Sanitaryware plants still glaze washbasins by hand, and skilled sprayers are hard to find.
We want a six-axis, hand-taught glazing spray robot arm with its own four-place ware carousel.

1. **Ware:** unfired basins up to 850 mm wide, 460 mm high and 22 kg. They only stand on their back edge. Load them 750 to 950 mm above the floor.
2. **Spraying:** the basin at the spray place must turn to any angle. The next one must arrive within 5 s without toppling.
3. **Tool:** 5 kg at the tool face, which is 42 mm across with six M6 on a 30 mm circle and a 20 mm spigot. It must reach 1,900 mm from the robot's vertical axis, 1.2 m above the floor.
4. **Teaching:** a worker leads the gun round once, with no more than 50 N. The robot repeats the path within 3 mm, at up to 1.5 m/s at the ware.
5. **Failure:** if power or air fails, the arm must not fall, in teaching or in replay.
6. **Separation:** the loading place is at least 2.5 m from the spray place.
7. **Floor:** all that stands on the floor, and the ware as it turns, fits a 4.6 m circle. The arm may reach beyond. No drilling into the floor, which is up to 20 mm out of level. Under 1,000 kg without ware.
8. **Surroundings:** abrasive glaze mist, and daily washing down. Nothing that touches the ware may rust.
9. **Supply:** the cabinet, with amplifiers and stop circuit, is bought separately and stands outside the ring. From it come a 12 mm signal lead, a 20 mm power lead and a 12 mm air tube at 8 bar. Motors may total 5 kW.
10. **Service:** wrist motors must be changeable with the arm in place.
11. **Volume and cost:** 40 a year, as a middle-priced machine.

**Design reasoning**

## What the arm has to hold and move

I budget 29 kg for the upper arm, 18 for the forearm, 9 for wrist and gun, and 5 for payload. With links of 970 and 1,050 mm, the weight alone asks for:

- Shoulder, arm level: (32 × 0.97 + 29 × 0.45) × 9.81 ≈ 430 N m.
- Elbow, forearm level: (18 × 0.4 + 9 × 1.1 + 5 × 1.3) × 9.81 ≈ 230 N m.

A worker can't carry that while teaching, and a motor of sensible size can't hold it all day. The weight must be balanced, and the drives must let go.

## Where the robot stands, and where its drives sit

| Choice | Alternative | Why it loses |
|---|---|---|
| Robot in the middle of the carousel, on one frame | Robot beside it | Its 490 mm wide base alone resists tipping with 375 × 9.81 × 0.245 = 0.9 kN m, against about 1.4 with the arm stretched and braking. It would need a wide frame of its own, and on an undrilled floor the two can creep apart |
| Elbow drive at the shoulder, with a push rod | Drive at the elbow | Motor, gearbox and clutch weigh 9.7 kg; at 0.97 m that adds 92 N m to the shoulder |
| Wrist motors inside the forearm | Motors at the wrist | 7.2 kg moved outward adds about 50 N m at the elbow and puts motors in the mist |
| Air balancers | Springs | A spring suits one gun weight; air pressure can follow load and pose |

The spindles run on a radius of 1,614 mm. The carousel's centre lies 260 mm ahead of the waist, so the sprayed basin stands 1,874 mm from it. The four arms leave the hub like a pinwheel, 450 mm off centre.

## One drive for three heavy axes

Waist, shoulder and elbow share one unit: a 750 W braked servo, a 24:1 planetary gearbox, a tooth clutch and a 24-tooth pinion on a 120-tooth gear or sector. The total is 120:1, so 2.4 N m × 120 × 0.9 gives 260 N m, and 3,000 rpm gives up to 150°/s. I rate it at 120°/s.

Only the shoulder's gearbox is 35:1, so that its brake can hold the arm without air. In total that is 175:1, which gives 2.4 × 175 × 0.9 = 378 N m and up to 103°/s; I rate it at 100°/s. The cabinet limits its peak to 700 N m, as the clutch and teeth need.

Springs engage the clutch and 24 V releases it. Teaching therefore needs power, and a power cut couples the brakes again. Encoders on the joint side keep the position while the clutches are open.

| Axis | Need | Drive, rated / peak | What limits it |
|---|---|---|---|
| Waist | 270 N m: 120 kg m², 1.5 m/s at 2.2 m in 0.3 s | 260 / 700 | Clutch 200 N m, sees 140 |
| Shoulder | 430 N m weight, mostly balanced | 378 / 700 | Tooth force 700 / 0.15 = 4.7 kN |
| Elbow | 230 N m weight, mostly balanced | 260 / 700 | Push-rod ends |
| Roll | 13 N m: 5 kg at 272 mm | 31.5 / 60 | Belt |
| Bend | 13 N m | 18 / 36 | 200 W motor |
| Flange | 2.5 N m: 5 kg, 50 mm off centre | 8 / 16 | Small mitre gears |
| Carousel | 230 N m for 0.52 rad/s² | 230 / 600 | Toppling ware |
| Ware spindle | 18 N m: 1.4 kg m² to 180°/s in 0.25 s | 45 / 120 | Ample |

## Balancing, and the rod to the elbow

Two air cylinders act on the sectors at 134 mm, and push to lift the arm. The shoulder needs 430 / 0.134 = 3.2 kN at a right angle; a 100 mm bore gives 6.3 kN at 8 bar. The elbow needs 1.7 kN, and an 80 mm bore gives 4.0. Towards the ends of travel the lever shortens, and I estimate 7.2 bar at worst. A blocking valve in each port shuts the air in when pilot air is lost.

An 80 mm crank and the rod form a parallelogram. Near the end of travel crank and rod are 35° apart, so the drive's peak puts 700 / (0.08 × sin 35°) = 15 kN into the rod. With the balancer I estimate 21 kN. The 32 × 4 mm tube buckles at π²EI/L² ≈ 77 kN, a little less with its slim tips. If a rod end breaks, the forearm drops, and plain M16 ones carry 23.2 kN, only a tenth more than the rod's 21. Both are therefore of heat-treated alloy steel, carry 2 × 21 = 42 kN and are bought load-tested; larger threads don't fit the rod's tips.

Polyurethane buffers end the travel of waist, shoulder and elbow, and are met 1.5° beyond their working ranges.

## A wrist driven through three tubes

Three concentric tubes carry roll, bend and flange motion from motors that lie 0.16 to 0.61 m from the elbow. Belts and mitre gears run shut in. The fork allows ±105° of bend but no full turn, which a gun doesn't need.

The wrist has no clutches and is driven back through its gears. In teaching its motors therefore carry the gun's weight and most of the drag, and only while the enabling switch is held. The cabinet then limits roll and bend to 18 N m each, or 66 N at the gun, and the flange to 4 N m.

## Bringing a basin to the gun and turning it

A crossed roller bearing carries the hub, and a worm gearmotor turns it through 150 and 28 teeth. A second gearmotor stands on an outrigger under the spray place. Its slotted head takes each spindle's 16 mm tang as the arm arrives. The head floats ±4 mm, so arm and motor needn't line up exactly. Ball detents keep waiting tangs in line, and a laser checks the next holder before the carousel moves.

## Materials and processes at 40 a year

Forty sets pay for wooden patterns but not for dies.

| Pieces | Material | Process, and what it asks |
|---|---|---|
| Base | Cast iron | Sand cast; weight is welcome here |
| Saddle, cheeks, covers, arm shells | A356 | Sand cast; mostly 1.5° draft, milled seats |
| Frame, hub, pedestal | S235 | Sawn tube and laser-cut plate, welded, then seats milled |
| Carousel arms, holders | 304 | The same, passivated |
| Detent discs | 420 | Laser cut, hardened for the ball |
| Waist gear, sectors | C45 | Hobbed, teeth induction-hardened |
| Pinions of the three main drives, crank, shoulder shafts | 42CrMo4 | Turned or milled from quenched and tempered bar; pinion teeth hobbed and induction-hardened |
| Wrist housing, yoke | 6061 | Milled from block |
| Gear cases, belt covers | PA12 | Printed from powder; no tooling |

Motors, gearboxes, clutches, bearings, belts, mitre gears, cylinders, valves and gun are bought.

## Leads, hoses and washing water

The cabinet's leads cross the floor under the turning arms, rise through the carousel bearing and enter a box on the base. Cables go up a 92 mm bore in the waist. Three wrist cables run inside the upper arm, with slack before the elbow. The hoses for glaze and atomising air hang from overhead, so they bypass waist, shoulder and elbow. The gun's two thin pilot tubes arch over from the turret.

Lip seals guard the wrist and a V-ring the waist. The sectors' cases have only felt, so daily washing is missed. Before the first washing they need a rubber lip in each rim instead, carried on over the pinion's housing. The discs run 0.5 mm from that housing's flat, and discs cut down to the tips of the sectors' teeth would leave a lip only 1.5 mm. Its section, its way over the housing and how a sector passes it as the cheek goes on have to be worked out, and its drag counts in teaching. The model doesn't have it.

## Building it and keeping it running

Frame and carousel come first, then pedestal, base, waist and saddle. The arm is built on the bench and lowered beside the right cheek; the left cheek follows. The shoulder bearings slide into the cheeks and are bonded, so no press force crosses their rollers. The price is that a cheek must be warmed to release its bearing.

The forearm's elbow pin draws out to either side. The wrist motors leave through a hatch.

## Check against the brief

| Target | Verdict |
|---|---|
| 22 kg basins, four places | Met: arm tube about 13 MPa at its foot, against a yield of about 205 |
| Loading at 750–950 mm | Met: 858 mm, less 2 to 3 mm sag |
| Basin turns to any angle | Met: endless spindle |
| Next basin in 5 s | Not shown: 3 s at 30°/s plus 1 s of ramps, but bringing the tang into line first can add 0.75 s (90° at 180°/s). The laser's check and settling must fit in the last 0.25 s, or the spindle must turn back faster |
| No toppling | To be tested: 0.44 m/s² outward on a narrow edge; at half a basin's height that shifts its weight by 10 mm, so the buyer must say how far inside the edge each centre of gravity lies |
| 5 kg at the tool face | Met: with its centre at the gun, 272 mm from the bend axis, it takes 13 of that drive's 18 N m |
| Reach 1,900 mm | Met: 100 + 1,952 + 150 = 2,202 mm, with the elbow 30° short of straight, where its range ends |
| 50 N to lead the gun | To be tested: 5 kg held level weighs 49 N, but the wrist's motors carry it, with 13 of the bend drive's 18 N m. With the arm stretched, the waist's 120 kg m² feel like 120 / 2.2² = 25 kg at the gun, so 1 m/s² takes 25 N and leaves 25 for drag. Along a level forearm, with the upper arm upright, it is about 32 + 29 / 3 = 42 kg, with the upper arm taken as an even bar, which leaves 8; the drag of pistons, seals and felt has to be summed before release |
| Repeat within 3 mm | To be tested; 0.1 mm of tooth play at 150 mm radius is 1.5 mm at full reach, for the waist alone. Shoulder and elbow add 0.6 and 0.9 mm, and gearboxes and wrist their own; if the total passes 3 mm, the cabinet must steer by the joint-side encoders |
| 1.5 m/s | Met: geared 35:1 for its brake's sake, the shoulder still turns at 100°/s, and alone moves the elbow at 1.7 m/s |
| No fall on failure | To be tested; if its air is lost too, the shoulder brake holds 3.8 × 35 × 5 = 665 N m against 430, 1.5 times the weight. With the other axes' 24:1 it would hold 456 N m, and 6% is too little to spare. How far the arm sinks in teaching before the clutches' teeth catch is still to be worked out |
| 2.5 m separation | Met at the opposite place, 3.2 m; the side places are only 2.3 m away |
| 4.6 m circle | Met: 4.1 m with a basin turning |
| Undrilled floor, 20 mm out of level | Met: five levelling feet on M16 studs, with over 20 mm of travel. Were all the weight over the waist, the rear pair, 274 mm behind it, would still resist tipping with 830 × 9.81 × 0.274 = 2.2 kN m, against 1.4 |
| Under 1,000 kg | Met: 830 kg estimated |
| Washing down | Missed: the sectors' cases have felt and no lips; until they do, keep jets off the felt. Whether felt holds off abrasive mist isn't shown; the lips must do that too |
| No rust on ware | Met: stainless slats |
| Supply leads, 5 kW | Met: 3.85 kW |
| Wrist motors in place | Met: each can be drawn off its gearbox behind the hatch; the flange's comes out after the bend's |
| Middle price | Not costed: castings, machining and bought drives have to be priced first |

design.py (build123d, millimetres) builds the pieces and their assembly, and ends with product, the parts list, where each made piece names the folder of its shop programs. Part 1 of 6:

FILE: design.py
"""Six-axis, hand-taught glazing robot on a four-arm ware carousel."""

import functools
import math
from collections import namedtuple

from build123d import *


UP = (Align.CENTER, Align.CENTER, Align.MIN)
DOWN = (Align.CENTER, Align.CENTER, Align.MAX)
CUT = Mode.SUBTRACT
SEAT, SLIP, PLAY, EASY = 0.01, 0.02, 0.04, 0.16  # on the shaft: bearing seat, close fit, running fit, large milled pilot
BITE, CAST_BITE, BOND = 0.02, 0.05, 0.05  # in the bore: ball bearing seat, taper cup in a casting, gap for retaining compound
BACKLASH, MITRE_BACKLASH, RING_BACKLASH = 0.05, 0.04, 0.1  # off each tooth: main axes, wrist, carousel
DRAFT, LEAD_IN = 1.5, 0.5
CAST_SKIN, EDGE_BREAK, DOWEL_FLOAT = 1.5, 0.3, 1  # taken off under a screw's head, off a cut edge, and a dowel's room along its slot
SHEET, COVER, WEB = 1.9, 3.04, 4.76  # stock gauges
PLATE_6, PLATE_8, PLATE_13, PLATE_19, PLATE_25 = 6.35, 7.94, 12.7, 19.05, 25.4
G_EIGHTH, G_QUARTER = 9.73, 13.157  # pipe threads
PITCH = {3: 0.5, 4: 0.7, 5: 0.8, 6: 1, 8: 1.25, 10: 1.5, 12: 1.75, 16: 2, 20: 1.5, 32: 1.5, 36: 1.5, 40: 1.5, G_EIGHTH: 0.907, G_QUARTER: 1.337}
CAP_HEAD = {3: (5.5, 2.5), 4: (7, 3), 5: (8.5, 4), 6: (10, 5), 8: (13, 6), 10: (16, 8), 12: (18, 10), 16: (24, 14)}  # ISO 4762: head, key
BUTTON_HEAD = {4: (7.6, 2.2, 2.5), 5: (9.5, 2.75, 3), 6: (10.5, 3.3, 4), 8: (14, 4.4, 5)}  # ISO 7380: head, height, key

# ---------------------------------------------------------------- axes and pose
SHOULDER_AHEAD, SHOULDER_HIGH, UPPER_ARM, FOREARM, FLANGE_OUT = 100, 1175, 970, 1050, 150
WAIST_POSE, LEAN, DROOP, BEND_POSE, FLANGE_POSE = -10, 34.6, 38.5, -51.5, -41
WAIST_SWING, SHOULDER_RANGE, ELBOW_RANGE, OVERRUN = 120, (-45, 65), (-46, 64), 1.5  # the buffers are met so far beyond each range
CAROUSEL_AHEAD, SPINDLE_ALONG, ARM_ASIDE = 260, 1550, 450
SPINDLE_RADIUS = math.hypot(SPINDLE_ALONG, ARM_ASIDE)
ARM_TURN = math.degrees(math.atan2(ARM_ASIDE, SPINDLE_ALONG))  # puts a spindle straight ahead

HANDS = (1, -1)  # right, left; a left piece is the right one mirrored in x
FACING = {1: Location(), -1: Rot(0, 180, 0)}
FLIP, LENGTHWISE = Rot(180, 0, 0), Rot(0, 90, 0)
CAROUSEL = Pos(0, CAROUSEL_AHEAD, 0)
TURRET = Rot(0, 0, WAIST_POSE)
SHOULDER = TURRET * Pos(0, SHOULDER_AHEAD, SHOULDER_HIGH) * Plane.YZ.location  # x forward, y up, z to the right
UPPER = SHOULDER * Rot(0, 0, 90 - LEAN)
FORE = UPPER * Pos(UPPER_ARM, 0) * Rot(0, 0, LEAN - 90 - DROOP)
WRIST = FORE * Pos(FOREARM, 0)
YOKE = WRIST * Rot(0, 0, BEND_POSE)
TOOL = YOKE * LENGTHWISE
GUN = TOOL * Rot(0, 0, FLANGE_POSE)

# ---------------------------------------------------------------- sketches and features that many pieces use
Bore = namedtuple("Bore", "places d depth kind through lead", defaults=(0,))


def drilled(places, d, depth, through=True):
    return Bore(places, d, depth, "drill", through)


def tapped(places, d, depth, through=False):
    return Bore(places, d, depth, "tap", through)


def reamed(places, d, depth, through=True):
    return Bore(places, d, depth, "ream", through, LEAD_IN)


def dowelled(places, d, depth, through=True):
    """For two dowels that stand in another piece: a reamed hole, and a slot that points at it."""
    hole, slot = (Plane(place) for place in places)
    pointing = Plane(slot.origin, x_dir=hole.origin - slot.origin, z_dir=slot.z_dir).location
    return [reamed(places[:1], d, depth, through), Bore([pointing], d + SLIP, depth, "slot", through, LEAD_IN)]


def sunk(places, d, depth):
    """A flat-bottomed counterbore or spot face."""
    return Bore(places, d, depth, "flat", False)


def bored(x, y, z, d, depth, way=(0, 0, 1), through=False):
    return Bore([at(x, y, z, way)], d, depth, "bore", through)


def seated(*sizes, **words):
    """A bearing's seat or a pilot bore, with its lead-in."""
    return bored(*sizes, **words)._replace(lead=LEAD_IN)


def at(x, y, z, way=(0, 0, 1)):
    """A place on a face, its z pointing out of the metal."""
    return Plane((x, y, z), z_dir=way).location


def spots(points, z, way=(0, 0, 1), hand=1):
    return [at(hand * x, y, z, way) for x, y in points]


def polar(radius, angle):
    return radius * math.cos(math.radians(angle)), radius * math.sin(math.radians(angle))


def swung(x, y, angle, about=0):
    """A point of a link, turned about a pivot on the x axis."""
    return tuple(Vector(x, y).rotate(Axis.Z, angle) + Vector(about, 0))[:2]


def circle(pcd, count, start=0):
    return [polar(pcd / 2, start + 360 * k / count) for k in range(count)]


def grid(across, along, x=0, y=0):
    return [(x + i * across / 2, y + j * along / 2) for i in (-1, 1) for j in (-1, 1)]


def moved(places, by):
    return [place * Pos(0, 0, by) for place in places]


def slot_plan(b):
    with BuildSketch() as plan:
        SlotCenterToCenter(DOWEL_FLOAT, b.d)
    return plan.face()


def slot_room(b):
    with BuildPart() as room:
        extrude(slot_plan(b), amount=b.depth + b.through, dir=BELOW)
        extrude(Pos(0, 0, -b.lead) * slot_plan(b), amount=1.5 * b.lead, taper=-45)
    return room.part


def drill(bores):
    """Cuts these holes in the piece being built. A blind thread runs out in its core hole."""
    for b in bores:
        if b.kind == "slot":
            add([place * slot_room(b) for place in b.places], mode=CUT)
            continue
        with Locations(*moved(b.places, 1)):
            Cylinder(b.d / 2, b.depth + 1 + b.through, align=DOWN, mode=CUT)
        if b.lead:
            with Locations(*moved(b.places, -2 * b.lead)):
                Cone(b.d / 2 - b.lead, b.d / 2 + 1.5 * b.lead, 2.5 * b.lead, align=UP, mode=CUT)
        if b.kind == "tap" and not b.through:
            with Locations(*moved(b.places, -b.depth)):
                Cylinder(round(b.d - PITCH[b.d] + 0.01, 1) / 2, 2 * PITCH[b.d], align=DOWN, mode=CUT)


def rect(x0, x1, y0, y1, r=0):
    return [(x0, y0, r), (x1, y0, r), (x1, y1, r), (x0, y1, r)]


def outline(corners, inset=0):
    """A sketch through (x, y, radius) corners that run counter-clockwise, drawn in by inset."""
    points, turns = [Vector(c[0], c[1]) for c in corners], []
    for k, corner in enumerate(corners):
        come, go = (points[k] - points[k - 1]).normalized(), (points[(k + 1) % len(points)] - points[k]).normalized()
        turn = math.atan2(come.cross(go).Z, come.dot(go))
        inward = Vector(-(come + go).Y, (come + go).X).normalized()
        tip = points[k] + inward * (inset / math.cos(turn / 2))
        r = max(corner[2] - math.copysign(1, turn) * inset, 2) if len(corner) > 2 and corner[2] else 0
        leg = r * abs(math.tan(turn / 2))
        turns.append((tip - come * leg, tip + inward * math.copysign(r / math.cos(turn / 2) - r, turn), tip + go * leg, r))
    with BuildSketch() as sketch:
        with BuildLine():
            for k, (start, middle, end, r) in enumerate(turns):
                Line(turns[k - 1][2], start)
                if r:
                    ThreePointArc(start, middle, end)
        make_face()
    face = sketch.face()
    return face if face.normal_at().Z > 0 else -face


def block(corners, z0, z1, draft=0, inset=0, edge=0):
    """The outline raised from z0 to z1, drawn in by the draft, with its far edge rounded."""
    with BuildPart() as body:
        face = Pos(0, 0, z0) * outline(corners, inset)
        extrude(face if z1 > z0 else -face, amount=abs(z1 - z0), taper=draft)
        if edge:
            fillet(body.faces().sort_by(Axis.Z)[-1 if z1 > z0 else 0].edges(), edge)
    return body.part


def post(points, d, z0, z1, mode=Mode.ADD):
    """Drafted round bosses that stand on z0 and are d across at z1."""
    spread = abs(z1 - z0) * math.tan(math.radians(2))
    with Locations(*[(x, y, min(z0, z1)) for x, y in points]):
        Cone(*(d / 2 + spread, d / 2)[:: 1 if z1 > z0 else -1], abs(z1 - z0), align=UP, mode=mode)


def broken(profile, edge=0.5):
    """A lathe profile of (diameter, z) corners, counter-clockwise, with its square outer corners chamfered."""
    points, out = [Vector(d / 2, z) for d, z in profile], []
    for k, p in enumerate(points):
        come, go = p - points[k - 1], points[(k + 1) % len(points)] - p
        if p.X > 0 and come.normalized().cross(go.normalized()).Z > 0.99 and min(come.length, go.length) > 3.5 * edge:
            out += [p - come.normalized() * edge, p + go.normalized() * edge]
        else:
            out.append(p)
    return [(round(p.X, 4), round(p.Y, 4)) for p in out]


def section(profile, edge=0.5):
    with BuildSketch(Plane.XZ) as sketch:
        Polygon(*broken(profile, edge), align=None)
    return sketch.sketch


def steps(*rows, bore=0):
    """A shaft's profile from (diameter, from, to) rows; bore is a diameter, or such rows."""
    inside = bore if isinstance(bore, list) else [(bore, rows[0][1], rows[-1][2])]
    return [(d, z) for d, a, b in rows for z in (a, b)] + [(d, z) for d, a, b in inside[::-1] for z in (b, a)]


def turned(profile, bores=(), edge=0.5):
    with BuildPart() as piece:
        revolve(section(profile, edge), axis=Axis.Z)
        drill(bores)
    return piece.part


def plate(corners, thickness, bores=(), windows=()):
    with BuildPart() as piece:
        extrude(outline(corners), amount=thickness)
        for window in windows:
            extrude(outline(window), amount=thickness, mode=CUT)
        drill(bores)
    return piece.part


Tube = namedtuple("Tube", "w h wall start end start_mitre end_mitre", defaults=(0, 0))


def box_tube(t, bores=()):
    """Box section along x, w wide and h high; a mitre leans the cut toward +x at the top."""
    lean = [math.tan(math.radians(a)) * t.h / 2 for a in (t.start_mitre, t.end_mitre)]
    with BuildPart() as piece:
        with BuildSketch(Plane.YZ.offset(t.start - t.h)):
            RectangleRounded(t.w, t.h, 2 * t.wall)
            RectangleRounded(t.w - 2 * t.wall, t.h - 2 * t.wall, t.wall, mode=CUT)
        extrude(amount=t.end - t.start + 2 * t.h)
        with BuildSketch(Plane.XZ):
            Polygon((t.start - 1.5 * lean[0], -0.75 * t.h), (t.end - 1.5 * lean[1], -0.75 * t.h), (t.end + 1.5 * lean[1], 0.75 * t.h), (t.start + 1.5 * lean[0], 0.75 * t.h), align=None)
        extrude(amount=t.w, both=True, mode=Mode.INTERSECT)
        drill(bores)
    return piece.part


def round_tube(d, bore, length, bores=()):
    with BuildPart() as piece:
        Cylinder(d / 2, length, align=UP)
        Hole(bore / 2)
        drill(bores)
    return piece.part


def involute(module, teeth, backlash, count=5):
    """One flank, root to tip, as (radius, half the tooth's angle)."""
    pitch = module * teeth / 2
    base, root, tip = pitch * math.cos(math.radians(20)), pitch - 1.25 * module, pitch + module
    roll = lambda r: math.tan(a := math.acos(min(1, base / r))) - a
    radii = [root] * (root < base) + [max(root, base) + (tip - max(root, base)) * k / (count - 1) for k in range(count)]
    return [(r, (math.pi * module / 2 - backlash) / (2 * pitch) + roll(pitch) - roll(r)) for r in radii]


def teeth(module, count, backlash=BACKLASH):
    """A spur gear's outline, with a tooth on +x."""
    flank = involute(module, count, backlash, 3 if count > 60 else 5)
    if count < 60:  # the hob rounds the root
        root, half = flank[0]
        flank[:1] = [(root + up * module, half + out * module / root) for up, out in ((0, 0.29), (0.05, 0.18), (0.15, 0.08))]
    with BuildSketch() as sketch:
        Polygon(*[polar(r, 360 * k / count + side * math.degrees(half)) for k in range(count) for side in (-1, 1) for r, half in flank[::-side]], align=None)
    return sketch.sketch


def keyway(key, z0, z1, mode=CUT):
    """A keyway, or the key in it, on +x: key is (width, reach from the axis)."""
    with Locations((key[1] / 2, 0, z0)):
        Box(key[1], key[0], z1 - z0, align=UP, mode=mode)


def handed(piece, hand):
    return piece if hand > 0 else mirror(piece, about=Plane.YZ, mode=Mode.PRIVATE)


ACROSS_X, BACK, ACROSS_Y, BELOW = (1, 0, 0), (-1, 0, 0), (0, 1, 0), (0, 0, -1)

# ---------------------------------------------------------------- standard parts
Bearing = namedtuple("Bearing", "bore outside width")  # sealed and greased for life, with C3 play for their tight seats
B6005, B6305, B6804, B6805 = Bearing(25, 47, 12), Bearing(25, 62, 17), Bearing(20, 32, 7), Bearing(25, 37, 7)
B6902, B6906, B3202, SPHERICAL = Bearing(15, 28, 7), Bearing(30, 47, 9), Bearing(15, 35, 15.9), Bearing(40, 80, 28)
THIN_30, THIN_40, THIN_50 = Bearing(30, 42, 7), Bearing(40, 52, 7), Bearing(50, 65, 7)
Slew = namedtuple("Slew", "bore outside width pitch count inner_pcd thread outer_pcd hole head sink")
CAROUSEL_RING = Slew(210, 380, 40, 297, 16, 240, 12, 350, 14, 20, 13)
WAIST_RING = Slew(115, 240, 28, 178, 12, 139, 8, 217, 9, 14, 8.6)


@functools.cache
def make_screw(kind, d, length):
    across, high, key = BUTTON_HEAD[d] if kind == "ISO7380" else (CAP_HEAD[d][0], d, CAP_HEAD[d][1])
    crown = [(across, 0.2 * high), (0.8 * across, 0.72 * high), (0.5 * across, high)] if kind == "ISO7380" else [(across, 0.9 * high), (across - 0.2 * high, high)]
    with BuildPart() as screw:
        revolve(section([(0, -length), (d, -length), (d, 0), (across, 0), *crown, (0, high)], 0), axis=Axis.Z)
        with BuildSketch(Plane.XY.offset(high)):
            RegularPolygon(key / 2, 6, major_radius=False)
        extrude(amount=-0.55 * high, mode=CUT)
    return screw.part


def make_hex_bolt(d, length, across, high):
    with BuildPart() as bolt:
        Cylinder(d / 2, length, align=DOWN)
        with BuildSketch():
            RegularPolygon(across / 2, 6, major_radius=False)
        extrude(amount=high)
    return bolt.part


def make_set_screw(d, length):
    with BuildPart() as screw:
        revolve(section(steps((d, -length, 0))), axis=Axis.Z)
        with BuildSketch():
            RegularPolygon(d / 4, 6, major_radius=False)
        extrude(amount=-0.39 * length, mode=CUT)
    return screw.part


def make_inner_ring(b):
    return turned(steps((b.bore + 0.32 * (b.outside - b.bore), 0, b.width), bore=b.bore), edge=0.2)


def make_outer_ring(b):
    return turned(steps((b.outside, 0, b.width), bore=b.bore + 0.32 * (b.outside - b.bore) + 0.1), edge=0.2)


def roller_track(s, gap):
    return [(s.pitch + gap, s.width * f) for f in (0, 0.25)] + [(s.pitch + gap + s.width / 2, s.width / 2)] + [(s.pitch + gap, s.width * f) for f in (0.75, 1)]


def make_slew_outer(s):
    places = spots(circle(s.outer_pcd, s.count), s.width)
    return turned([(s.outside, 0), (s.outside, s.width), *roller_track(s, 0.15)[::-1]], [drilled(places, s.hole, s.width), sunk(places, s.head, s.sink)])


def make_slew_inner(s):
    return turned([(s.bore, 0), *roller_track(s, 0), (s.bore, s.width)], [tapped(spots(circle(s.inner_pcd, s.count), s.width), s.thread, s.width, True)])


def make_seal(shaft, seat, width):
    """Drawn free: its lip is smaller than the shaft, its rim larger than the seat."""
    bore, outside = shaft - 0.4, seat + 0.2
    return turned([(bore, 0), (bore + 3, 0), (bore + 4, width - 2), (outside - 3, width - 2), (outside - 3, 0), (outside, 0), (outside, width), (bore + 2, width), (bore, 1.5)], edge=0)


def make_spring_pin(d, length):
    """Drawn a little larger than the hole that it springs against."""
    return turned(steps((d + 0.06, -length / 2, length / 2), bore=0.6 * d), edge=0.2)


def make_dowel(d, length):
    return turned(steps((d + SEAT, 0, length)), edge=d / 10)


WASHER, THIN_WASHER, THICK_WASHER = 2, 1.6, 4


def make_washer(d=20, bore=10.5, thickness=WASHER):
    return turned(steps((d, 0, thickness), bore=bore), edge=0)


NIPPLE_THREAD = 5.5


def make_grease_nipple():
    with BuildPart() as nipple:
        revolve(section([(0, -NIPPLE_THREAD), (6, -NIPPLE_THREAD), (6, 3), (4.9, 4.4), (4.9, 5.8), (6.5, 6.8), (6.5, 7.9), (3.2, 10.5), (0, 10.5)]), axis=Axis.Z)
        with BuildSketch():
            RegularPolygon(3.5, 6, major_radius=False)
        extrude(amount=3)
    return nipple.part


def make_grommet(d, low, high):
    return turned(steps((d + 0.4, low, high), (d + 6, high, high + 2), bore=d - 5), edge=0)


PLUNGER_D, PLUNGER_LONG, PLUNGER_BALL, PLUNGER_STROKE = 16, 24, 10, 3.5


def make_plunger_body():
    """Its nose on z = 0, the ball toward +z."""
    with BuildPart() as body:
        revolve(section(steps((PLUNGER_D, -PLUNGER_LONG, 0), bore=[(0, -PLUNGER_LONG, -15), (PLUNGER_BALL + 0.1, -15, -0.6), (PLUNGER_BALL - 0.12, -0.6, 0)]), 0), axis=Axis.Z)
        with Locations((0, 0, -PLUNGER_LONG)):
            Box(2 * PLUNGER_D, 2.5, 6, mode=CUT)
    return body.part


def make_plunger_ball():
    with BuildPart() as ball:
        Sphere(PLUNGER_BALL / 2)
    return ball.part


TAPER_BORE = 40  # bore
TAPER_OD = 68  # outside diameter
TAPER_T = 19  # width in all, back to back
TAPER_B = 19  # width of the inner ring
TAPER_CW = 14.5  # width of the outer ring
TAPER_RI = 1  # inner ring: corner radius at the back, smallest
TAPER_RO = 1.0  # outer ring: corner radius at the back, smallest
TAPER_ROLLER = 6.6  # roller diameter, middle
TAPER_N = 22  # rollers
TAPER_ANGLE = 13.856  # outer raceway from the axis
TAPER_LEAN = 12.358  # roller axis from the shaft's axis
TAPER_APEX = -114.304  # height where the cones meet
TAPER_S = 126.157  # from there to the roller's middle


def make_taper_outer_ring():
    slope = math.tan(math.radians(TAPER_ANGLE))
    with BuildPart() as ring:
        Cylinder(TAPER_OD / 2, TAPER_CW, align=(Align.CENTER, Align.CENTER, Align.MIN))
        fillet(ring.edges().filter_by(GeomType.CIRCLE).sort_by(Axis.Z)[0], TAPER_RO)
        Cone(0.04 - TAPER_APEX * slope, 0.04 + (TAPER_CW - TAPER_APEX) * slope, TAPER_CW, align=(Align.CENTER, Align.CENTER, Align.MIN), mode=Mode.SUBTRACT)
    return ring.part


def make_taper_inner_ring():
    half = math.radians(TAPER_ANGLE - TAPER_LEAN)  # the roller's own taper
    slope = math.tan(math.radians(TAPER_LEAN) - half)
    long = 0.68 * TAPER_B
    low, high = TAPER_T - 0.87 * TAPER_B, TAPER_T - 0.19 * TAPER_B  # the raceway lies between two ribs
    r_low, r_high = (low - TAPER_APEX) * slope + 0.05, (high - TAPER_APEX) * slope + 0.05
    cage = (TAPER_BORE + TAPER_OD) / 4 + 0.2 * TAPER_ROLLER
    flare = 0.41 * TAPER_B * math.tan(math.radians(TAPER_LEAN))
    with BuildPart() as ring:
        with Locations((0, 0, (low + high) / 2)):
            Cone(cage - flare, cage + flare, 0.82 * TAPER_B)
            Cone(cage - flare - 0.12 * TAPER_ROLLER, cage + flare - 0.12 * TAPER_ROLLER, 0.82 * TAPER_B, mode=Mode.SUBTRACT)
        with Locations(*[Rot(0, 0, 360 * k / TAPER_N) * Pos(0, 0, TAPER_APEX) * Rot(0, TAPER_LEAN, 0) * Pos(0, 0, TAPER_S) for k in range(TAPER_N)]):
            Cone((TAPER_S - long / 2) * math.tan(half), (TAPER_S + long / 2) * math.tan(half), long)
        with BuildSketch(Plane.XZ):
            Polygon((TAPER_BORE / 2, TAPER_T - TAPER_B), (r_low + 0.12 * TAPER_ROLLER, TAPER_T - TAPER_B), (r_low + 0.12 * TAPER_ROLLER, low), (r_low, low), (r_high, high),
                    (r_high + 0.35 * TAPER_ROLLER, high), (r_high + 0.35 * TAPER_ROLLER, TAPER_T), (TAPER_BORE / 2, TAPER_T), align=None)
        revolve(axis=Axis.Z)
        fillet(ring.edges().filter_by(GeomType.CIRCLE).group_by(Axis.Z)[-1].sort_by(SortBy.RADIUS)[0], TAPER_RI)
    return ring.part


STUD_END_D = 16  # bore in the ball (H7)
STUD_END_TH = 16  # thread
STUD_END_PITCH = 2  # thread pitch
STUD_END_B = 21  # ball width
STUD_END_C = 15  # eye width
STUD_END_HEAD = 42  # eye diameter
STUD_END_BALL = 28.58  # ball diameter
STUD_END_H = 66  # ball's centre to the end of the stud
STUD_END_TL = 40  # thread length


def make_stud_end_body():
    with BuildPart() as body:
        with Locations(Location((0, 0, 0), (90, 0, 0))):
            Cylinder(STUD_END_HEAD / 2, STUD_END_C)
        fillet(body.edges().filter_by(GeomType.CIRCLE), STUD_END_C * 0.15)
        with BuildSketch(Plane.XZ):  # half of the neck and stud, turned about z
            with BuildLine():
                Polyline((0, -STUD_END_BALL / 4 - STUD_END_HEAD / 4), (STUD_END_TH * 0.58, -STUD_END_BALL / 4 - STUD_END_HEAD / 4), (STUD_END_TH * 0.56, -STUD_END_HEAD / 2 - STUD_END_PITCH), (STUD_END_TH / 2, STUD_END_TL - STUD_END_H), (STUD_END_TH / 2, STUD_END_PITCH - STUD_END_H), (STUD_END_TH / 2 - STUD_END_PITCH * 0.7, -STUD_END_H), (0, -STUD_END_H), close=True)
            make_face()
        revolve(axis=Axis.Z)
        with Locations(Location((0, STUD_END_C / 2, 0), (90, 0, 0)), Location((0, -STUD_END_C / 2, 0), (90, 0, 0))):
            Cylinder(STUD_END_BALL * 0.35 + STUD_END_HEAD * 0.15, STUD_END_C * 0.1, mode=Mode.SUBTRACT)  # the race lies a little below the eye's faces
        Sphere(STUD_END_BALL / 2 + 0.03, mode=Mode.SUBTRACT)
    return body.part


def make_stud_end_ball():
    with BuildPart() as ball:
        Sphere(STUD_END_BALL / 2)
        Box(STUD_END_BALL, STUD_END_B, STUD_END_BALL, mode=Mode.INTERSECT)
        with Locations(Location((0, 0, 0), (90, 0, 0))):
            Cylinder(STUD_END_D / 2, STUD_END_B, mode=Mode.SUBTRACT)
    return ball.part


NUT_END_D = 16  # bore in the ball (H7)
NUT_END_TH = 16  # thread
NUT_END_B = 21  # ball width
NUT_END_C = 15  # eye width
NUT_END_HEAD = 38  # eye diameter
NUT_END_BALL = 28.58  # ball diameter
NUT_END_H = 64  # ball's centre to the end of the shank
NUT_END_TL = 28  # thread length
NUT_END_NECK = 22  # shank diameter
NUT_END_AF = 22  # hexagon across flats
NUT_END_HEX = 8  # hexagon length


def make_nut_end_body():
    with BuildPart() as body:
        with Locations(Location((0, 0, 0), (90, 0, 0))):
            Cylinder(NUT_END_HEAD / 2, NUT_END_C)
        fillet(body.edges().filter_by(GeomType.CIRCLE), NUT_END_C * 0.15)
        with Locations((0, 0, -NUT_END_H)):
            Cylinder(NUT_END_NECK / 2, NUT_END_H - NUT_END_BALL / 4 - NUT_END_HEAD / 4, align=(Align.CENTER, Align.CENTER, Align.MIN))
        with BuildSketch(Plane.XY.offset(-NUT_END_H)):
            RegularPolygon(NUT_END_AF / 2, 6, major_radius=False)
        extrude(amount=NUT_END_HEX)
        with Locations((0, 0, -NUT_END_H)):
            Cylinder(NUT_END_TH / 2, NUT_END_TL, align=(Align.CENTER, Align.CENTER, Align.MIN), mode=Mode.SUBTRACT)  # tapped
        with Locations(Location((0, NUT_END_C / 2, 0), (90, 0, 0)), Location((0, -NUT_END_C / 2, 0), (90, 0, 0))):
            Cylinder(NUT_END_BALL * 0.35 + NUT_END_HEAD * 0.15, NUT_END_C * 0.1, mode=Mode.SUBTRACT)  # the race lies a little below the eye's faces
        Sphere(NUT_END_BALL / 2 + 0.03, mode=Mode.SUBTRACT)
    return body.part


def make_nut_end_ball():
    with BuildPart() as ball:
        Sphere(NUT_END_BALL / 2)
        Box(NUT_END_BALL, NUT_END_B, NUT_END_BALL, mode=Mode.INTERSECT)
        with Locations(Location((0, 0, 0), (90, 0, 0))):
            Cylinder(NUT_END_D / 2, NUT_END_B, mode=Mode.SUBTRACT)
    return ball.part


CLIP_50_T = 2  # ring thickness
CLIP_50_LUG = 6.9  # height of the lugs, across the ring
CLIP_50_B = 5.1  # ring's width opposite the gap
CLIP_50_HOLE = 2.5  # plier holes
CLIP_50_WIDE = 5.0  # width of a lug, along the ring
CLIP_50_GROOVE = 47  # groove diameter
CLIP_50_GAP = 6.3  # gap between the lugs, fitted


def make_clip_50_ring():
    inner = CLIP_50_GROOVE / 2  # it sits on the groove's floor
    across = CLIP_50_GAP / 2 + CLIP_50_WIDE / 2  # from the middle to a plier hole
    with BuildPart() as ring:
        with BuildSketch() as flat:
            with Locations((0, 0.2 * CLIP_50_B)):
                Circle(inner + 0.8 * CLIP_50_B)  # off centre: the ring thins towards its lugs
            with Locations((-across, -0.6 * inner), (across, -0.6 * inner)):
                Rectangle(CLIP_50_WIDE, inner + CLIP_50_LUG, align=(Align.CENTER, Align.MAX))
            Circle(inner + CLIP_50_LUG, mode=Mode.INTERSECT)
            Circle(inner, mode=Mode.SUBTRACT)
            Rectangle(CLIP_50_GAP, inner + 2 * CLIP_50_LUG, align=(Align.CENTER, Align.MAX), mode=Mode.SUBTRACT)
            fillet(flat.vertices(), 0.15 * CLIP_50_B)
            down = math.sqrt((inner + CLIP_50_LUG - CLIP_50_HOLE) ** 2 - across**2)
            with Locations((-across, -down), (across, -down)):
                Circle(CLIP_50_HOLE / 2, mode=Mode.SUBTRACT)  # for the pliers
        extrude(amount=CLIP_50_T)
    return ring.part


# ---------------------------------------------------------------- floor frame
LEG_LOW, LEG_SIZE, FOOT_RADIUS, FOOT_STUD = 90, 80, 755, 16
FRAME_TOP = LEG_LOW + LEG_SIZE
LEG = Tube(LEG_SIZE, LEG_SIZE, 4, 150, FOOT_RADIUS - 35)
OUTRIGGER = Tube(LEG_SIZE, LEG_SIZE, 4, 215, 1740)
OUTRIGGER_WAY, WAY_D = at(1350, 0, LEG_SIZE / 2), 25
OUTRIGGER_HOLES = [drilled([OUTRIGGER_WAY], WAY_D, OUTRIGGER.wall)]
LEG_ENDS = [CAROUSEL * Rot(0, 0, a) * Pos(t.end, 0, LEG_LOW) for a, t in [*((45 + 90 * k, LEG) for k in range(4)), (90, OUTRIGGER)]]
FOOT_PLATE = rect(-60, 65, -35, 35, 10)
FOOT_PLATE_HOLES = [tapped([at(FOOT_RADIUS - LEG.end, 0, PLATE_19)], FOOT_STUD, PLATE_19, True)]
SPACER_D, SPACER_HIGH, SPACER_SINK, CENTRE_WAY = 285, 44, 2, 190
LOWER_BOLTS, UPPER_BOLTS = (circle(CAROUSEL_RING.inner_pcd, 8, start) for start in (22.5, 0))
CENTRE_PLATE = [(*polar(330, 22.5 + 45 * k), 30) for k in range(8)]
CENTRE_DRAINS = circle(500, 4, 22.5)
CENTRE_PLATE_HOLES = [seated(0, 0, PLATE_19, SPACER_D + PLAY, SPACER_SINK), drilled(spots(LOWER_BOLTS, PLATE_19), 13.5, PLATE_19), drilled([at(0, 0, PLATE_19)], CENTRE_WAY, PLATE_19),
                      drilled(spots(CENTRE_DRAINS, PLATE_19), 6.6, PLATE_19)]
SPACER = steps((SPACER_D, 0, SPACER_HIGH), (CAROUSEL_RING.bore - PLAY, SPACER_HIGH, SPACER_HIGH + 5), bore=195)
SPACER_HOLES = [drilled(spots(UPPER_BOLTS, SPACER_HIGH), 13.5, SPACER_HIGH)]
RING_LOW = FRAME_TOP + PLATE_19 - SPACER_SINK + SPACER_HIGH
RING_TOP = RING_LOW + CAROUSEL_RING.width


def make_floor_leg():
    return box_tube(LEG)


def make_outrigger():
    return box_tube(OUTRIGGER, OUTRIGGER_HOLES)


def make_foot_plate():
    return plate(FOOT_PLATE, PLATE_19, FOOT_PLATE_HOLES)


def make_centre_plate():
    return plate(CENTRE_PLATE, PLATE_19, CENTRE_PLATE_HOLES)


def make_spacer_ring():
    return turned(SPACER, SPACER_HOLES)


def make_tube_plug(t):
    with BuildPart() as plug:
        add(block(rect(-t.h / 2, t.h / 2, -t.w / 2, t.w / 2, 2 * t.wall), 0, 4))
        add(block(rect(-t.h / 2, t.h / 2, -t.w / 2, t.w / 2, 2 * t.wall), 0, -12, inset=t.wall - 0.03))  # over its ribs
        add(block(rect(-t.h / 2, t.h / 2, -t.w / 2, t.w / 2, 2 * t.wall), 0, -12, inset=t.wall + 2), mode=CUT)
    return plug.part


def make_levelling_foot():
    with BuildPart() as foot:
        revolve(section([(0, 0), (80, 0), (80, 5), (30, 24), (FOOT_STUD, 24), (FOOT_STUD, 185), (0, 185)]), axis=Axis.Z)
        with BuildSketch(Plane.XY.offset(26)):
            RegularPolygon(12, 6, major_radius=False)
        extrude(amount=9)
    return foot.part


def make_lock_nut():
    with BuildPart() as nut:
        with BuildSketch():
            RegularPolygon(12, 6, major_radius=False)
            Circle(FOOT_STUD / 2, mode=CUT)
        extrude(amount=8)
    return nut.part


# ---------------------------------------------------------------- carousel hub and its drive
HUB_HALF, HUB_BORE, RING_SINK = 330, 325, 3
HUB_LOW = RING_TOP - RING_SINK
HUB_TOP = HUB_LOW + PLATE_25
HUB = CAROUSEL * Rot(0, 0, ARM_TURN)
ARMS = [HUB * Rot(0, 0, 90 * k) for k in (1, 2, 3, 0)]  # the first stands at the spray place
RING_MODULE, RING_TEETH, RING_PINION_TEETH, RING_BORE = 4, 150, 28, 500
RING_CENTRES = RING_MODULE * (RING_TEETH + RING_PINION_TEETH) / 2
RING_PCD = 545
HUB_BOLTS, RING_BOLTS, RING_DOWELS = circle(CAROUSEL_RING.outer_pcd, CAROUSEL_RING.count), circle(RING_PCD, 8), circle(RING_PCD, 2, 22.5)
HUB_PLATE = [(x, y, 10) for k in range(4) for x, y in [tuple(Vector(HUB_HALF, s * 210).rotate(Axis.Z, 90 * k))[:2] for s in (-1, 1)]]
HUB_PLATE_HOLES = [drilled([at(0, 0, PLATE_25)], HUB_BORE, PLATE_25), tapped([Rot(0, 0, -ARM_TURN) * p for p in spots(RING_BOLTS, PLATE_25)], 8, PLATE_25, True),
                   seated(0, 0, 0, CAROUSEL_RING.outside + EASY, RING_SINK, BELOW), tapped(spots(HUB_BOLTS, PLATE_25), 12, PLATE_25 - RING_SINK, True),
                   reamed([Rot(0, 0, -ARM_TURN) * p for p in spots(RING_DOWELS, PLATE_25)], 10, PLATE_25)]
BEAM = Tube(100, 60, 6, -ARM_ASIDE - 95, HUB_HALF)
PAD = rect(250, 420, -95, 95, 10)
PAD_BOLTS = [(335 + 52 * k, side * 72) for k in (-1, 0, 1) for side in HANDS]
PAD_HOLES = [tapped(spots(PAD_BOLTS, PLATE_13), 10, PLATE_13, True)]
ARM_SHIFT = 5  # each arm is slid until its spindle stands over the drive head, and then tightened
ARM_PLATE_SLOTS = [rect(x - 5.5 - ARM_SHIFT, x + 5.5 + ARM_SHIFT, y - 5.5, y + 5.5, 5) for x, y in PAD_BOLTS]
RING_GEAR_HOLES = [drilled(spots(RING_BOLTS, PLATE_25), 9, PLATE_25), drilled([at(0, 0, PLATE_25)], RING_BORE, PLATE_25), reamed(spots(RING_DOWELS, 0, BELOW), 10, PLATE_25)]
WORM_CASE, WORM_HIGH, WORM_NECK, WORM_PILOT, WORM_SHAFT, WORM_KEY = 120, 92, 135, 80, 25, (8, 15.8)  # servo worm gearmotor
WORM_BOLTS = grid(90, 90)
RING_PINION_FACE, RING_PINION_HIGH = 30, 48
RING_PINION = steps((RING_MODULE * (RING_PINION_TEETH + 2), 0, RING_PINION_FACE), (50, RING_PINION_FACE, RING_PINION_HIGH), bore=WORM_SHAFT)
KEY_TOP, KEY_SCREW_AT = WORM_KEY[1] - 0.3, 9  # a set screw bears on the key, so far from the hub's end
RING_PINION_HOLES = [tapped([at(25, 0, RING_PINION_HIGH - KEY_SCREW_AT, ACROSS_X)], 6, 25 - WORM_KEY[1], True)]


def make_hub_plate():
    return plate(HUB_PLATE, PLATE_25, HUB_PLATE_HOLES)


def make_hub_beam():
    return box_tube(BEAM)


def make_hub_pad():
    return plate(PAD, PLATE_13, PAD_HOLES)


def make_ring_gear():
    with BuildPart() as gear:
        extrude(teeth(RING_MODULE, RING_TEETH, RING_BACKLASH), amount=PLATE_25)
        drill(RING_GEAR_HOLES)
    return gear.part


def make_carousel_pinion():
    with BuildPart() as gear:
        revolve(section(RING_PINION), axis=Axis.Z)
        extrude(teeth(RING_MODULE, RING_PINION_TEETH, RING_BACKLASH), amount=WORM_NECK, mode=Mode.INTERSECT)
        keyway(WORM_KEY, 0, WORM_NECK)
        drill(RING_PINION_HOLES)
    return gear.part


def make_worm_case():
    """Its mounting face on z = 0, the output along +z, the motor along -y."""
    with BuildPart() as case:
        add(block(rect(-WORM_CASE / 2, WORM_CASE / 2, -WORM_CASE / 2, WORM_CASE / 2, 12), 0, -WORM_HIGH))
        Cylinder((WORM_PILOT - PLAY) / 2, WORM_NECK, align=UP)
        with Locations((25, -WORM_CASE / 2 - 75, -WORM_HIGH / 2)):
            Box(60, 150, 60)
        drill([drilled(spots(WORM_BOLTS, 0), 9, WORM_HIGH), sunk([at(0, 0, WORM_NECK)], WORM_SHAFT + 0.1, 40)])
    return case.part


def make_worm_output():
    with BuildPart() as shaft:
        revolve(section(steps((WORM_SHAFT, WORM_NECK - 39.9, WORM_NECK + 0.5), (34, WORM_NECK + 0.5, WORM_NECK + 2), (WORM_SHAFT - SLIP, WORM_NECK + 2, WORM_NECK + 45))), axis=Axis.Z)
        keyway((WORM_KEY[0], KEY_TOP), WORM_NECK + 6, WORM_NECK + 42, Mode.ADD)
    return shaft.part


# ---------------------------------------------------------------- carousel arms and ware holders
ARM_TUBE, BOOM_WALL, ARM_TOP, RISE = 100, 3, 588, 55
ARM_LOW = HUB_TOP + PLATE_13 + PLATE_8 + ARM_TUBE / 2
ARM_HIGH, VALLEY = ARM_TOP - ARM_TUBE / 2, 516
KNEE = VALLEY + (ARM_HIGH - ARM_LOW) / math.tan(math.radians(RISE))
ARM_FOOT = Tube(ARM_TUBE, ARM_TUBE, BOOM_WALL, 304, VALLEY, 45, -RISE / 2)
ARM_RISER = Tube(ARM_TUBE, ARM_TUBE, BOOM_WALL, 0, (ARM_HIGH - ARM_LOW) / math.sin(math.radians(RISE)), RISE / 2, RISE / 2)
BOOM_SEAM = 1025
ARM_BOOM, ARM_REACH = Tube(ARM_TUBE, ARM_TUBE, BOOM_WALL, KNEE, BOOM_SEAM, -RISE / 2, 45), Tube(ARM_TUBE, ARM_TUBE, BOOM_WALL, BOOM_SEAM, 1440, 45, 45)
ARM_NOSE = Tube(ARM_TUBE, 50, BOOM_WALL, ARM_REACH.end + 25 + SHEET * math.sqrt(2), SPINDLE_ALONG + 55, 45)
ARM_CAP = rect(-70.5, 70.5, -ARM_TUBE / 2, ARM_TUBE / 2, 2 * BOOM_WALL)
SLEEVE_D, SLEEVE_LOW, SLEEVE_TOP = 70, 534, 600
ARM_NOSE_HOLES = [bored(SPINDLE_ALONG, 0, ARM_NOSE.h / 2, SLEEVE_D + 0.2, ARM_NOSE.h, through=True)]
SLEEVE = steps((SLEEVE_D, SLEEVE_LOW, SLEEVE_TOP), bore=41)
SLEEVE_SEATS = [seated(0, 0, z, B6005.outside - BITE, B6005.width, (0, 0, way)) for z, way in ((SLEEVE_TOP, 1), (SLEEVE_LOW, -1))]
SLINGER = steps((SLEEVE_D + 8, SLEEVE_TOP - 8, SLEEVE_TOP + 7), bore=[(SLEEVE_D + 2, SLEEVE_TOP - 8, SLEEVE_TOP + 4), (38.1, SLEEVE_TOP + 4, SLEEVE_TOP + 7)])  # sheds the glaze past the upper bearing
SPINDLES = [arm * Pos(SPINDLE_ALONG, -ARM_ASIDE) * Rot(0, 0, -90 - ARM_TURN) for arm in ARMS]  # y points outward
DOG_PIN, WHEEL_LOW, WHEEL_D, WHEEL_RIM, COMB_LOW, SLAT_LOW = 515, 640, 246, 44, 690, 818
SPINDLE = steps((B6005.bore + SEAT, DOG_PIN - 10, SLEEVE_TOP), (31, SLEEVE_TOP, SLEEVE_TOP + 4), (38, SLEEVE_TOP + 4, WHEEL_LOW), (32, WHEEL_LOW, COMB_LOW))
SPINDLE_HOLES = [drilled([at(0, B6005.bore / 2, DOG_PIN, ACROSS_Y)], 6, B6005.bore)]
WHEEL_HOLES = [drilled([at(0, 0, WEB)], 32.3, WEB), drilled(spots(circle(140, 4, 45), WEB), 76, WEB)]
WHEEL_WALL = 3
WHEEL_WEB_D = WHEEL_D - 2 * WHEEL_WALL - 0.2
SLAT_STEP, SLAT_COUNT, COMB_BAR, COMB_RAIL = 86, 6, 20, 36
SLAT_X = [SLAT_STEP * (k - (SLAT_COUNT - 1) / 2) for k in range(SLAT_COUNT)]
SLAT = Tube(30, 40, 1.5, -190, 190)
COMB = [(SLAT_X[0] - COMB_BAR / 2, COMB_LOW, 3), (SLAT_X[-1] + COMB_BAR / 2, COMB_LOW, 3)] + [
    corner for x in SLAT_X[::-1] for corner in [(x + COMB_BAR / 2, COMB_LOW + COMB_RAIL, 4), (x + COMB_BAR / 2, SLAT_LOW), (x - COMB_BAR / 2, SLAT_LOW), (x - COMB_BAR / 2, COMB_LOW + COMB_RAIL, 4)]][1:-1]
DOG_D, TANG, TANG_LOW, TANG_TOP, DRIP_LOW, DRIP_D = 80, 16, 474, 500, 525, 210
DOG = steps((DOG_D, TANG_LOW, DRIP_LOW), (50, DRIP_LOW, SLEEVE_LOW - 4), (31, SLEEVE_LOW - 4, SLEEVE_LOW), bore=[(0, TANG_LOW, TANG_TOP + 3), (B6005.bore + PLAY, TANG_TOP + 3, SLEEVE_LOW)])
DRIP_SCREWS = circle(65, 3)
DOG_HOLES = [drilled([at(0, DOG_D / 2, DOG_PIN, ACROSS_Y)], 6, DOG_D), tapped(spots(DRIP_SCREWS, DRIP_LOW), 5, 10)]
# Away from the spray place a ball plunger on the hardened drip disc holds each tang in line with its path: 5 N m, against 1.2 while indexing
DETENT_RADIUS, DETENT_HOLE, DETENT_NOSE = 70, 7, DRIP_LOW + COVER + 1
DETENT_BALL_AT = DRIP_LOW + COVER + math.sqrt(PLUNGER_BALL**2 - DETENT_HOLE**2) / 2 + 0.02
DETENT_PRESSED = DETENT_BALL_AT - PLUNGER_BALL / 2 + PLUNGER_STROKE - DETENT_NOSE
DETENT_LUG = [(-18, -18, 12), (18, -18, 12), (18, DETENT_RADIUS - ARM_TUBE / 2), (-18, DETENT_RADIUS - ARM_TUBE / 2)]
DETENT_LUG_HOLES = [tapped([at(0, 0, PLATE_19)], PLUNGER_D, PLATE_19, True)]
DRIP_HOLES = [drilled([at(0, 0, COVER)], 50.3, COVER), drilled(spots(circle(2 * DETENT_RADIUS, 2, ARM_TURN), COVER), DETENT_HOLE, COVER), drilled(spots(DRIP_SCREWS, COVER), 5.5, COVER)]


def make_arm_plate():
    return plate(PAD, PLATE_8, windows=ARM_PLATE_SLOTS)


def make_arm_foot():
    return box_tube(ARM_FOOT)


def make_arm_riser():
    return box_tube(ARM_RISER)


def make_arm_boom():
    return box_tube(ARM_BOOM)


def make_arm_reach():
    return box_tube(ARM_REACH)


def make_arm_cap():
    return plate(ARM_CAP, SHEET)


def make_arm_nose():
    return box_tube(ARM_NOSE, ARM_NOSE_HOLES)


def make_detent_lug():
    return plate(DETENT_LUG, PLATE_19, DETENT_LUG_HOLES)


def make_spindle_sleeve():
    return turned(SLEEVE, SLEEVE_SEATS)


def make_slinger():
    return turned(SLINGER)


def make_ware_spindle():
    return turned(SPINDLE, SPINDLE_HOLES)


def disc(d, thickness, bores):
    with BuildPart() as piece:
        Cylinder(d / 2, thickness, align=UP)
        drill(bores)
    return piece.part


def make_wheel_web():
    return disc(WHEEL_WEB_D, WEB, WHEEL_HOLES)


def make_wheel_rim():
    return round_tube(WHEEL_D, WHEEL_D - 2 * WHEEL_WALL, WHEEL_RIM)


def make_holder_comb():
    return plate(COMB, PLATE_13)


def make_holder_slat():
    return box_tube(SLAT)


def make_drive_dog():
    with BuildPart() as dog:
        revolve(section(DOG), axis=Axis.Z)
        with Locations(*[(0, side * (TANG + DOG_D) / 2, TANG_TOP) for side in HANDS]):
            Box(2 * DOG_D, DOG_D, DOG_D, align=DOWN, mode=CUT)
        drill(DOG_HOLES)
    return dog.part


def make_drip_disc():
    return disc(DRIP_D, COVER, DRIP_HOLES)

def make_washbasin():
    """The ware: an unfired basin that stands on its back edge, its bowl toward -y."""
    with BuildPart() as basin:
        with BuildSketch(Plane.XZ.offset(70)):
            add(outline([(-425, 0, 25), (425, 0, 25), (425, 350, 25), (240, 350, 120), (0, 520, 280), (-240, 350, 120), (-425, 350, 25)]))
        extrude(amount=-90)
        fillet(basin.faces().sort_by(Axis.Y)[0].edges(), 14)
        for rows, mode in (([(0, 235, 160), (70, 190, 130), (115, 110, 75)], Mode.ADD), ([(-71, 228, 155), (0, 205, 138), (65, 165, 110), (100, 95, 62)], CUT)):
            for y, wide, high in rows:
                with BuildSketch(Plane.XZ.offset(-y)):
                    with Locations((0, 275)):
                        Ellipse(wide, high)
            loft(mode=mode)
        add(Plane.XZ.location * block([(-215, 14), (215, 14), (150, 150, 110), (-150, 150, 110)], 20, 82, edge=10))  # the tap's deck
        add(Plane.XZ.location * block(rect(-411, 411, 4, 34, 12), 60, 86, edge=10))  # and the back's bead
        drill([drilled([at(0, -82, 80, (0, -1, 0))], 36, 102), drilled([at(0, 116, 250, ACROSS_Y)], 46, 40)])
    return basin.part


# ---------------------------------------------------------------- spindle drive at the spray place
STATION = CAROUSEL * Pos(0, SPINDLE_RADIUS)
STATION_MOTOR = STATION * Pos(0, 0, FRAME_TOP + PLATE_13 + WORM_HIGH)
Case = namedtuple("Case", "x0 x1 y0 y1 low top")
DRIVE_BOX = Case(-148, 148, -314, 206, 50, 385)
DRIVE_BOX_SCREWS = (-190, 80)
DRIVE_BOX_HOLES, DRIVE_BOX_NOTCH = [drilled([at(0, 0, DRIVE_BOX.top)], 86, SHEET)], (-LEG_SIZE / 2 - 3, LEG_SIZE / 2 + 3, FRAME_TOP + 3)
DRIVE_BOX_SIDE_HOLES = [drilled(spots([(y, FRAME_TOP + PLATE_13 / 2) for y in DRIVE_BOX_SCREWS], SHEET), 6.6, SHEET)]
DRIVE_PLATE = rect(DRIVE_BOX.x0 + SHEET, DRIVE_BOX.x1 - SHEET, -215, 105, 10)
DRIVE_PLATE_EDGE = [at(side * (DRIVE_BOX.x1 - SHEET), y, PLATE_13 / 2, (side, 0, 0)) for side in HANDS for y in DRIVE_BOX_SCREWS]
DRIVE_PLATE_HOLES = [tapped(spots(WORM_BOLTS, PLATE_13), 8, PLATE_13, True), tapped(DRIVE_PLATE_EDGE, 6, 13)]
BEND_RADIUS = 2.5
# Hub, head and tang are an Oldham coupling: the head floats on the hub's tongue, square to its own slot. The tang has 10 of room above and below, and a loaded arm sags 2.4
HEAD_D, HEAD_LOW, TONGUE_TOP, HEAD_HIGH, HEAD_FLOAT = 165, 31, 44, 78, 4
SLOT_DEEP, SLOT_WIDE, SLOT_STRAIGHT, FLARE = 26, 17.4, 64, 30
TONGUE_WIDE, TONGUE_LONG, HEAD_PIN_AT, HEAD_PIN_LONG = 40, 110, 38, 40
TONGUE, GROOVE = (rect(-TONGUE_WIDE / 2 - side, TONGUE_WIDE / 2 + side, -TONGUE_LONG / 2 - end, TONGUE_LONG / 2 + end, 10) for side, end in ((0, 0), (0.1, HEAD_FLOAT)))
DRIVE_HUB, HEAD = steps((HEAD_D, 0, TONGUE_TOP), bore=WORM_SHAFT), steps((HEAD_D, HEAD_LOW, HEAD_HIGH))
DRIVE_HUB_HOLES = [drilled([at(HEAD_D / 2, 0, KEY_SCREW_AT, ACROSS_X)], 11, HEAD_D / 2 - 30, False), tapped([at(30, 0, KEY_SCREW_AT, ACROSS_X)], 6, 30 - WORM_KEY[1], True),
                   drilled([at(0, side * TONGUE_LONG / 2, HEAD_PIN_AT, (0, side, 0)) for side in HANDS], 6.6, 22, False)]
HEAD_HOLES = [drilled([at(0, side * HEAD_D / 2, HEAD_PIN_AT, (0, side, 0)) for side in HANDS], 6, HEAD_D / 2 - GROOVE[2][1])]
MOUTH_AT = HEAD_D / 2 + 5
MOUTH_WIDE = SLOT_WIDE + (2 * MOUTH_AT - SLOT_STRAIGHT) * math.tan(math.radians(FLARE))  # turns a tang that comes up to 15 degrees askew into line
HEAD_SLOT = [(s * x, -s * wide / 2) for s in HANDS for x, wide in [(-MOUTH_AT, MOUTH_WIDE), (-SLOT_STRAIGHT / 2, SLOT_WIDE), (SLOT_STRAIGHT / 2, SLOT_WIDE), (MOUTH_AT, MOUTH_WIDE)]]


def case_profile(c, inset=0):
    return [(c.y0 + inset, c.low), (c.y1 - inset, c.low), (c.y1 - inset, c.top - inset, BEND_RADIUS + SHEET - inset), (c.y0 + inset, c.top - inset, BEND_RADIUS + SHEET - inset)]


def case_wrap(c, bores, notch):
    """Top and ends of a sheet box, folded from one strip; its sides are welded on."""
    with BuildPart() as wrap:
        with BuildSketch(Plane.YZ.offset(c.x0 + SHEET)):
            add(outline(case_profile(c)))
            add(outline(case_profile(c, SHEET)), mode=CUT)
        extrude(amount=c.x1 - c.x0 - 2 * SHEET)
        with Locations(((notch[0] + notch[1]) / 2, c.y0, notch[2])):
            Box(notch[1] - notch[0], 4 * SHEET, c.top, align=DOWN, mode=CUT)
        drill(bores)
    return wrap.part


def make_drive_box():
    return case_wrap(DRIVE_BOX, DRIVE_BOX_HOLES, DRIVE_BOX_NOTCH)


def make_drive_box_side():
    return plate(case_profile(DRIVE_BOX), SHEET, DRIVE_BOX_SIDE_HOLES)


def make_drive_plate():
    return plate(DRIVE_PLATE, PLATE_13, DRIVE_PLATE_HOLES)


def make_drive_hub():
    with BuildPart() as hub:
        revolve(section(DRIVE_HUB), axis=Axis.Z)
        with BuildSketch(Plane.XY.offset(HEAD_LOW)):
            Circle(HEAD_D)
            add(outline(TONGUE), mode=CUT)
        extrude(amount=TONGUE_TOP, mode=CUT)
        keyway(WORM_KEY, 0, TONGUE_TOP)
        drill(DRIVE_HUB_HOLES)
    return hub.part


def make_drive_head():
    with BuildPart() as head:
        revolve(section(HEAD), axis=Axis.Z)
        add(block(GROOVE, HEAD_LOW, TONGUE_TOP + 0.5), mode=CUT)
        add(block(HEAD_SLOT, HEAD_HIGH - SLOT_DEEP, HEAD_HIGH), mode=CUT)
        drill(HEAD_HOLES)
    return head.part


# ---------------------------------------------------------------- pedestal and carousel motor box
BASE_LOW, DECK_LOW, BASE_TOP = 480, 700, 805
DECK_TOP = DECK_LOW + PLATE_19
BASE_HALF, BASE_REAR, BASE_FRONT = 245, -298, 258
ANCHOR_BOLTS = grid(444, 368, 0, -4)
DRUM_D, DRUM_WALL, DRUM_LOW = 457, 6, RING_TOP + SPACER_HIGH - SPACER_SINK + PLATE_19
DRUM_HIGH, DRUM_FLOOR_D = BASE_LOW - PLATE_19 - DRUM_LOW, DRUM_D + 20
FLOOR_DRAINS = circle(380, 4, 45)
PEDESTAL_FLOOR_HOLES = [seated(0, 0, 0, SPACER_D + PLAY, SPACER_SINK, BELOW), drilled(spots(UPPER_BOLTS, PLATE_19), 13.5, PLATE_19), drilled([at(0, 0, PLATE_19)], CENTRE_WAY, PLATE_19),
                        drilled(spots(FLOOR_DRAINS, PLATE_19), 6.6, PLATE_19)]
GUARD_D, GUARD_ASIDE, GUARD_LOW, GUARD_HIGH = 736, 55, HUB_TOP + 4, 52  # over the ring gear and its pinion
GUARD = CAROUSEL * Pos(-GUARD_ASIDE, 0, GUARD_LOW)
GUARD_LID_HOLES = [drilled([at(GUARD_ASIDE, 0, SHEET)], DRUM_D + 0.2, SHEET), drilled([at(GUARD_ASIDE - RING_CENTRES, 0, SHEET)], WORM_PILOT + 3, SHEET)]
GUARD_SKIRT_HOLES = [drilled([Rot(0, 0, -1.2) * at(-GUARD_D / 2, 0, BASE_LOW - WORM_NECK - 2 - KEY_SCREW_AT - GUARD_LOW, BACK)], 10, SHEET)]  # reaches the pinion's set screw
# The cabinet's leads lie on the floor under the turning arms, rise through the bearing's bore, and leave the pedestal ahead of the base
LEAD_WAY, LEAD_WAY_D, LEAD_CLAMP_AT, LEAD_CLAMP_HIGH = (30, 325), 63, (195, 320), 30
LEADS, LEAD_CLAMP_SCREWS = [(12, 22), (20, 0), (12, -22)], [(0, -40), (0, 40)]  # signal, power, air: diameter, and place in the clamp
MOTOR_BOX = Case(-445, -270, -105, 335, 425, 650)
MOTOR_BOX_SCREWS = [at(x, y, BASE_LOW - PLATE_19 / 2, (0, way, 0)) for y, way in ((MOTOR_BOX.y0, -1), (MOTOR_BOX.y1, 1)) for x in (-415, -300)]
MOTOR_BOX_INLET, INLET_D = at(-305, MOTOR_BOX.y0, 520, (0, -1, 0)), 50
MOTOR_BOX_HOLES, MOTOR_BOX_NOTCH = [drilled(MOTOR_BOX_SCREWS, 6.6, SHEET), drilled([MOTOR_BOX_INLET], INLET_D, SHEET)], (MOTOR_BOX.x0 - 5, -340, 457)
MOTOR_BOX_FRONT = [(MOTOR_BOX.y0, 457), (10, 457), (45, MOTOR_BOX.low), (150, MOTOR_BOX.low), (150, 340), (280, 340), (280, MOTOR_BOX.low), *case_profile(MOTOR_BOX)[1:]]
BOX_LUG_SCREWS, BOX_LUG = [(y, BASE_LOW + 14) for y in (188, 268)], rect(173, 283, BASE_LOW, BASE_LOW + 28, 2)
MOTOR_BOX_FRONT_HOLES, BOX_LUG_HOLES = [drilled(spots(BOX_LUG_SCREWS, SHEET), 6.6, SHEET)], [tapped(spots(BOX_LUG_SCREWS, PLATE_8), 6, PLATE_8, True)]
MOTOR_BOX_BACK = case_profile(MOTOR_BOX._replace(low=BASE_LOW + 1))
CAROUSEL_MOTOR = CAROUSEL * Pos(-RING_CENTRES, 0, BASE_LOW) * Rot(0, 180, 0)
PEDESTAL_PLATE = [(250, -305, 20), (250, 505, 235), (-250, 505, 150), (-250, MOTOR_BOX.y1 - SHEET, 10), (MOTOR_BOX.x0 + 3, MOTOR_BOX.y1 - SHEET, 10),
                  (MOTOR_BOX.x0 + 3, MOTOR_BOX.y0 + SHEET, 10), (-250, MOTOR_BOX.y0 + SHEET, 10), (-250, -305, 20)]
PEDESTAL_WINDOW = rect(-150, 150, -245, -15, 40)
PEDESTAL_PLATE_HOLES = [seated(-RING_CENTRES, CAROUSEL_AHEAD, PLATE_19, WORM_PILOT, PLATE_19, through=True), tapped(spots(ANCHOR_BOLTS, PLATE_19), 16, PLATE_19, True), drilled([CAROUSEL * p for p in spots(UPPER_BOLTS, PLATE_19)], 22, PLATE_19),
                        drilled([at(0, CAROUSEL_AHEAD - 60, PLATE_19)], 60, PLATE_19), drilled([at(*LEAD_WAY, PLATE_19)], LEAD_WAY_D, PLATE_19), tapped([Pos(*LEAD_CLAMP_AT) * p for p in spots(LEAD_CLAMP_SCREWS, PLATE_19)], 6, PLATE_19, True),
                        tapped([CAROUSEL * Pos(-RING_CENTRES, 0) * p for p in spots(WORM_BOLTS, PLATE_19)], 8, PLATE_19, True),
                        tapped([Pos(0, 0, PLATE_19 - BASE_LOW) * p for p in moved(MOTOR_BOX_SCREWS, -SHEET)], 6, 13)]


def make_pedestal_floor():
    return disc(DRUM_FLOOR_D, PLATE_19, PEDESTAL_FLOOR_HOLES)


def make_pedestal_drum():
    return round_tube(DRUM_D, DRUM_D - 2 * DRUM_WALL, DRUM_HIGH)


def make_pedestal_plate():
    return plate(PEDESTAL_PLATE, PLATE_19, PEDESTAL_PLATE_HOLES, [PEDESTAL_WINDOW])


def make_guard_lid():
    return disc(GUARD_D, SHEET, GUARD_LID_HOLES)


def make_guard_skirt():
    return round_tube(GUARD_D, GUARD_D - 2 * SHEET, GUARD_HIGH, GUARD_SKIRT_HOLES)


def make_lead_clamp():
    ways = [drilled([at(12, y, LEAD_CLAMP_HIGH / 2, ACROSS_X)], d, 24) for d, y in LEADS]
    return plate(rect(-12, 12, -50, 50, 4), LEAD_CLAMP_HIGH, [*ways, drilled(spots(LEAD_CLAMP_SCREWS, LEAD_CLAMP_HIGH), 6.6, LEAD_CLAMP_HIGH)])


def make_motor_box():
    return case_wrap(MOTOR_BOX, MOTOR_BOX_HOLES, MOTOR_BOX_NOTCH)


def make_motor_box_front():
    return plate(MOTOR_BOX_FRONT, SHEET, MOTOR_BOX_FRONT_HOLES)


def make_box_lug():
    return plate(BOX_LUG, PLATE_8, BOX_LUG_HOLES)


def make_motor_box_back():
    return plate(MOTOR_BOX_BACK, SHEET)


# ---------------------------------------------------------------- drive of axes 1 to 3
# z = 0 is the face that it is bolted to, and the pinion lies toward +z.
MODULE, PINION_TEETH, GEAR_TEETH, MAIN_RATIO = 2.5, 24, 120, 24
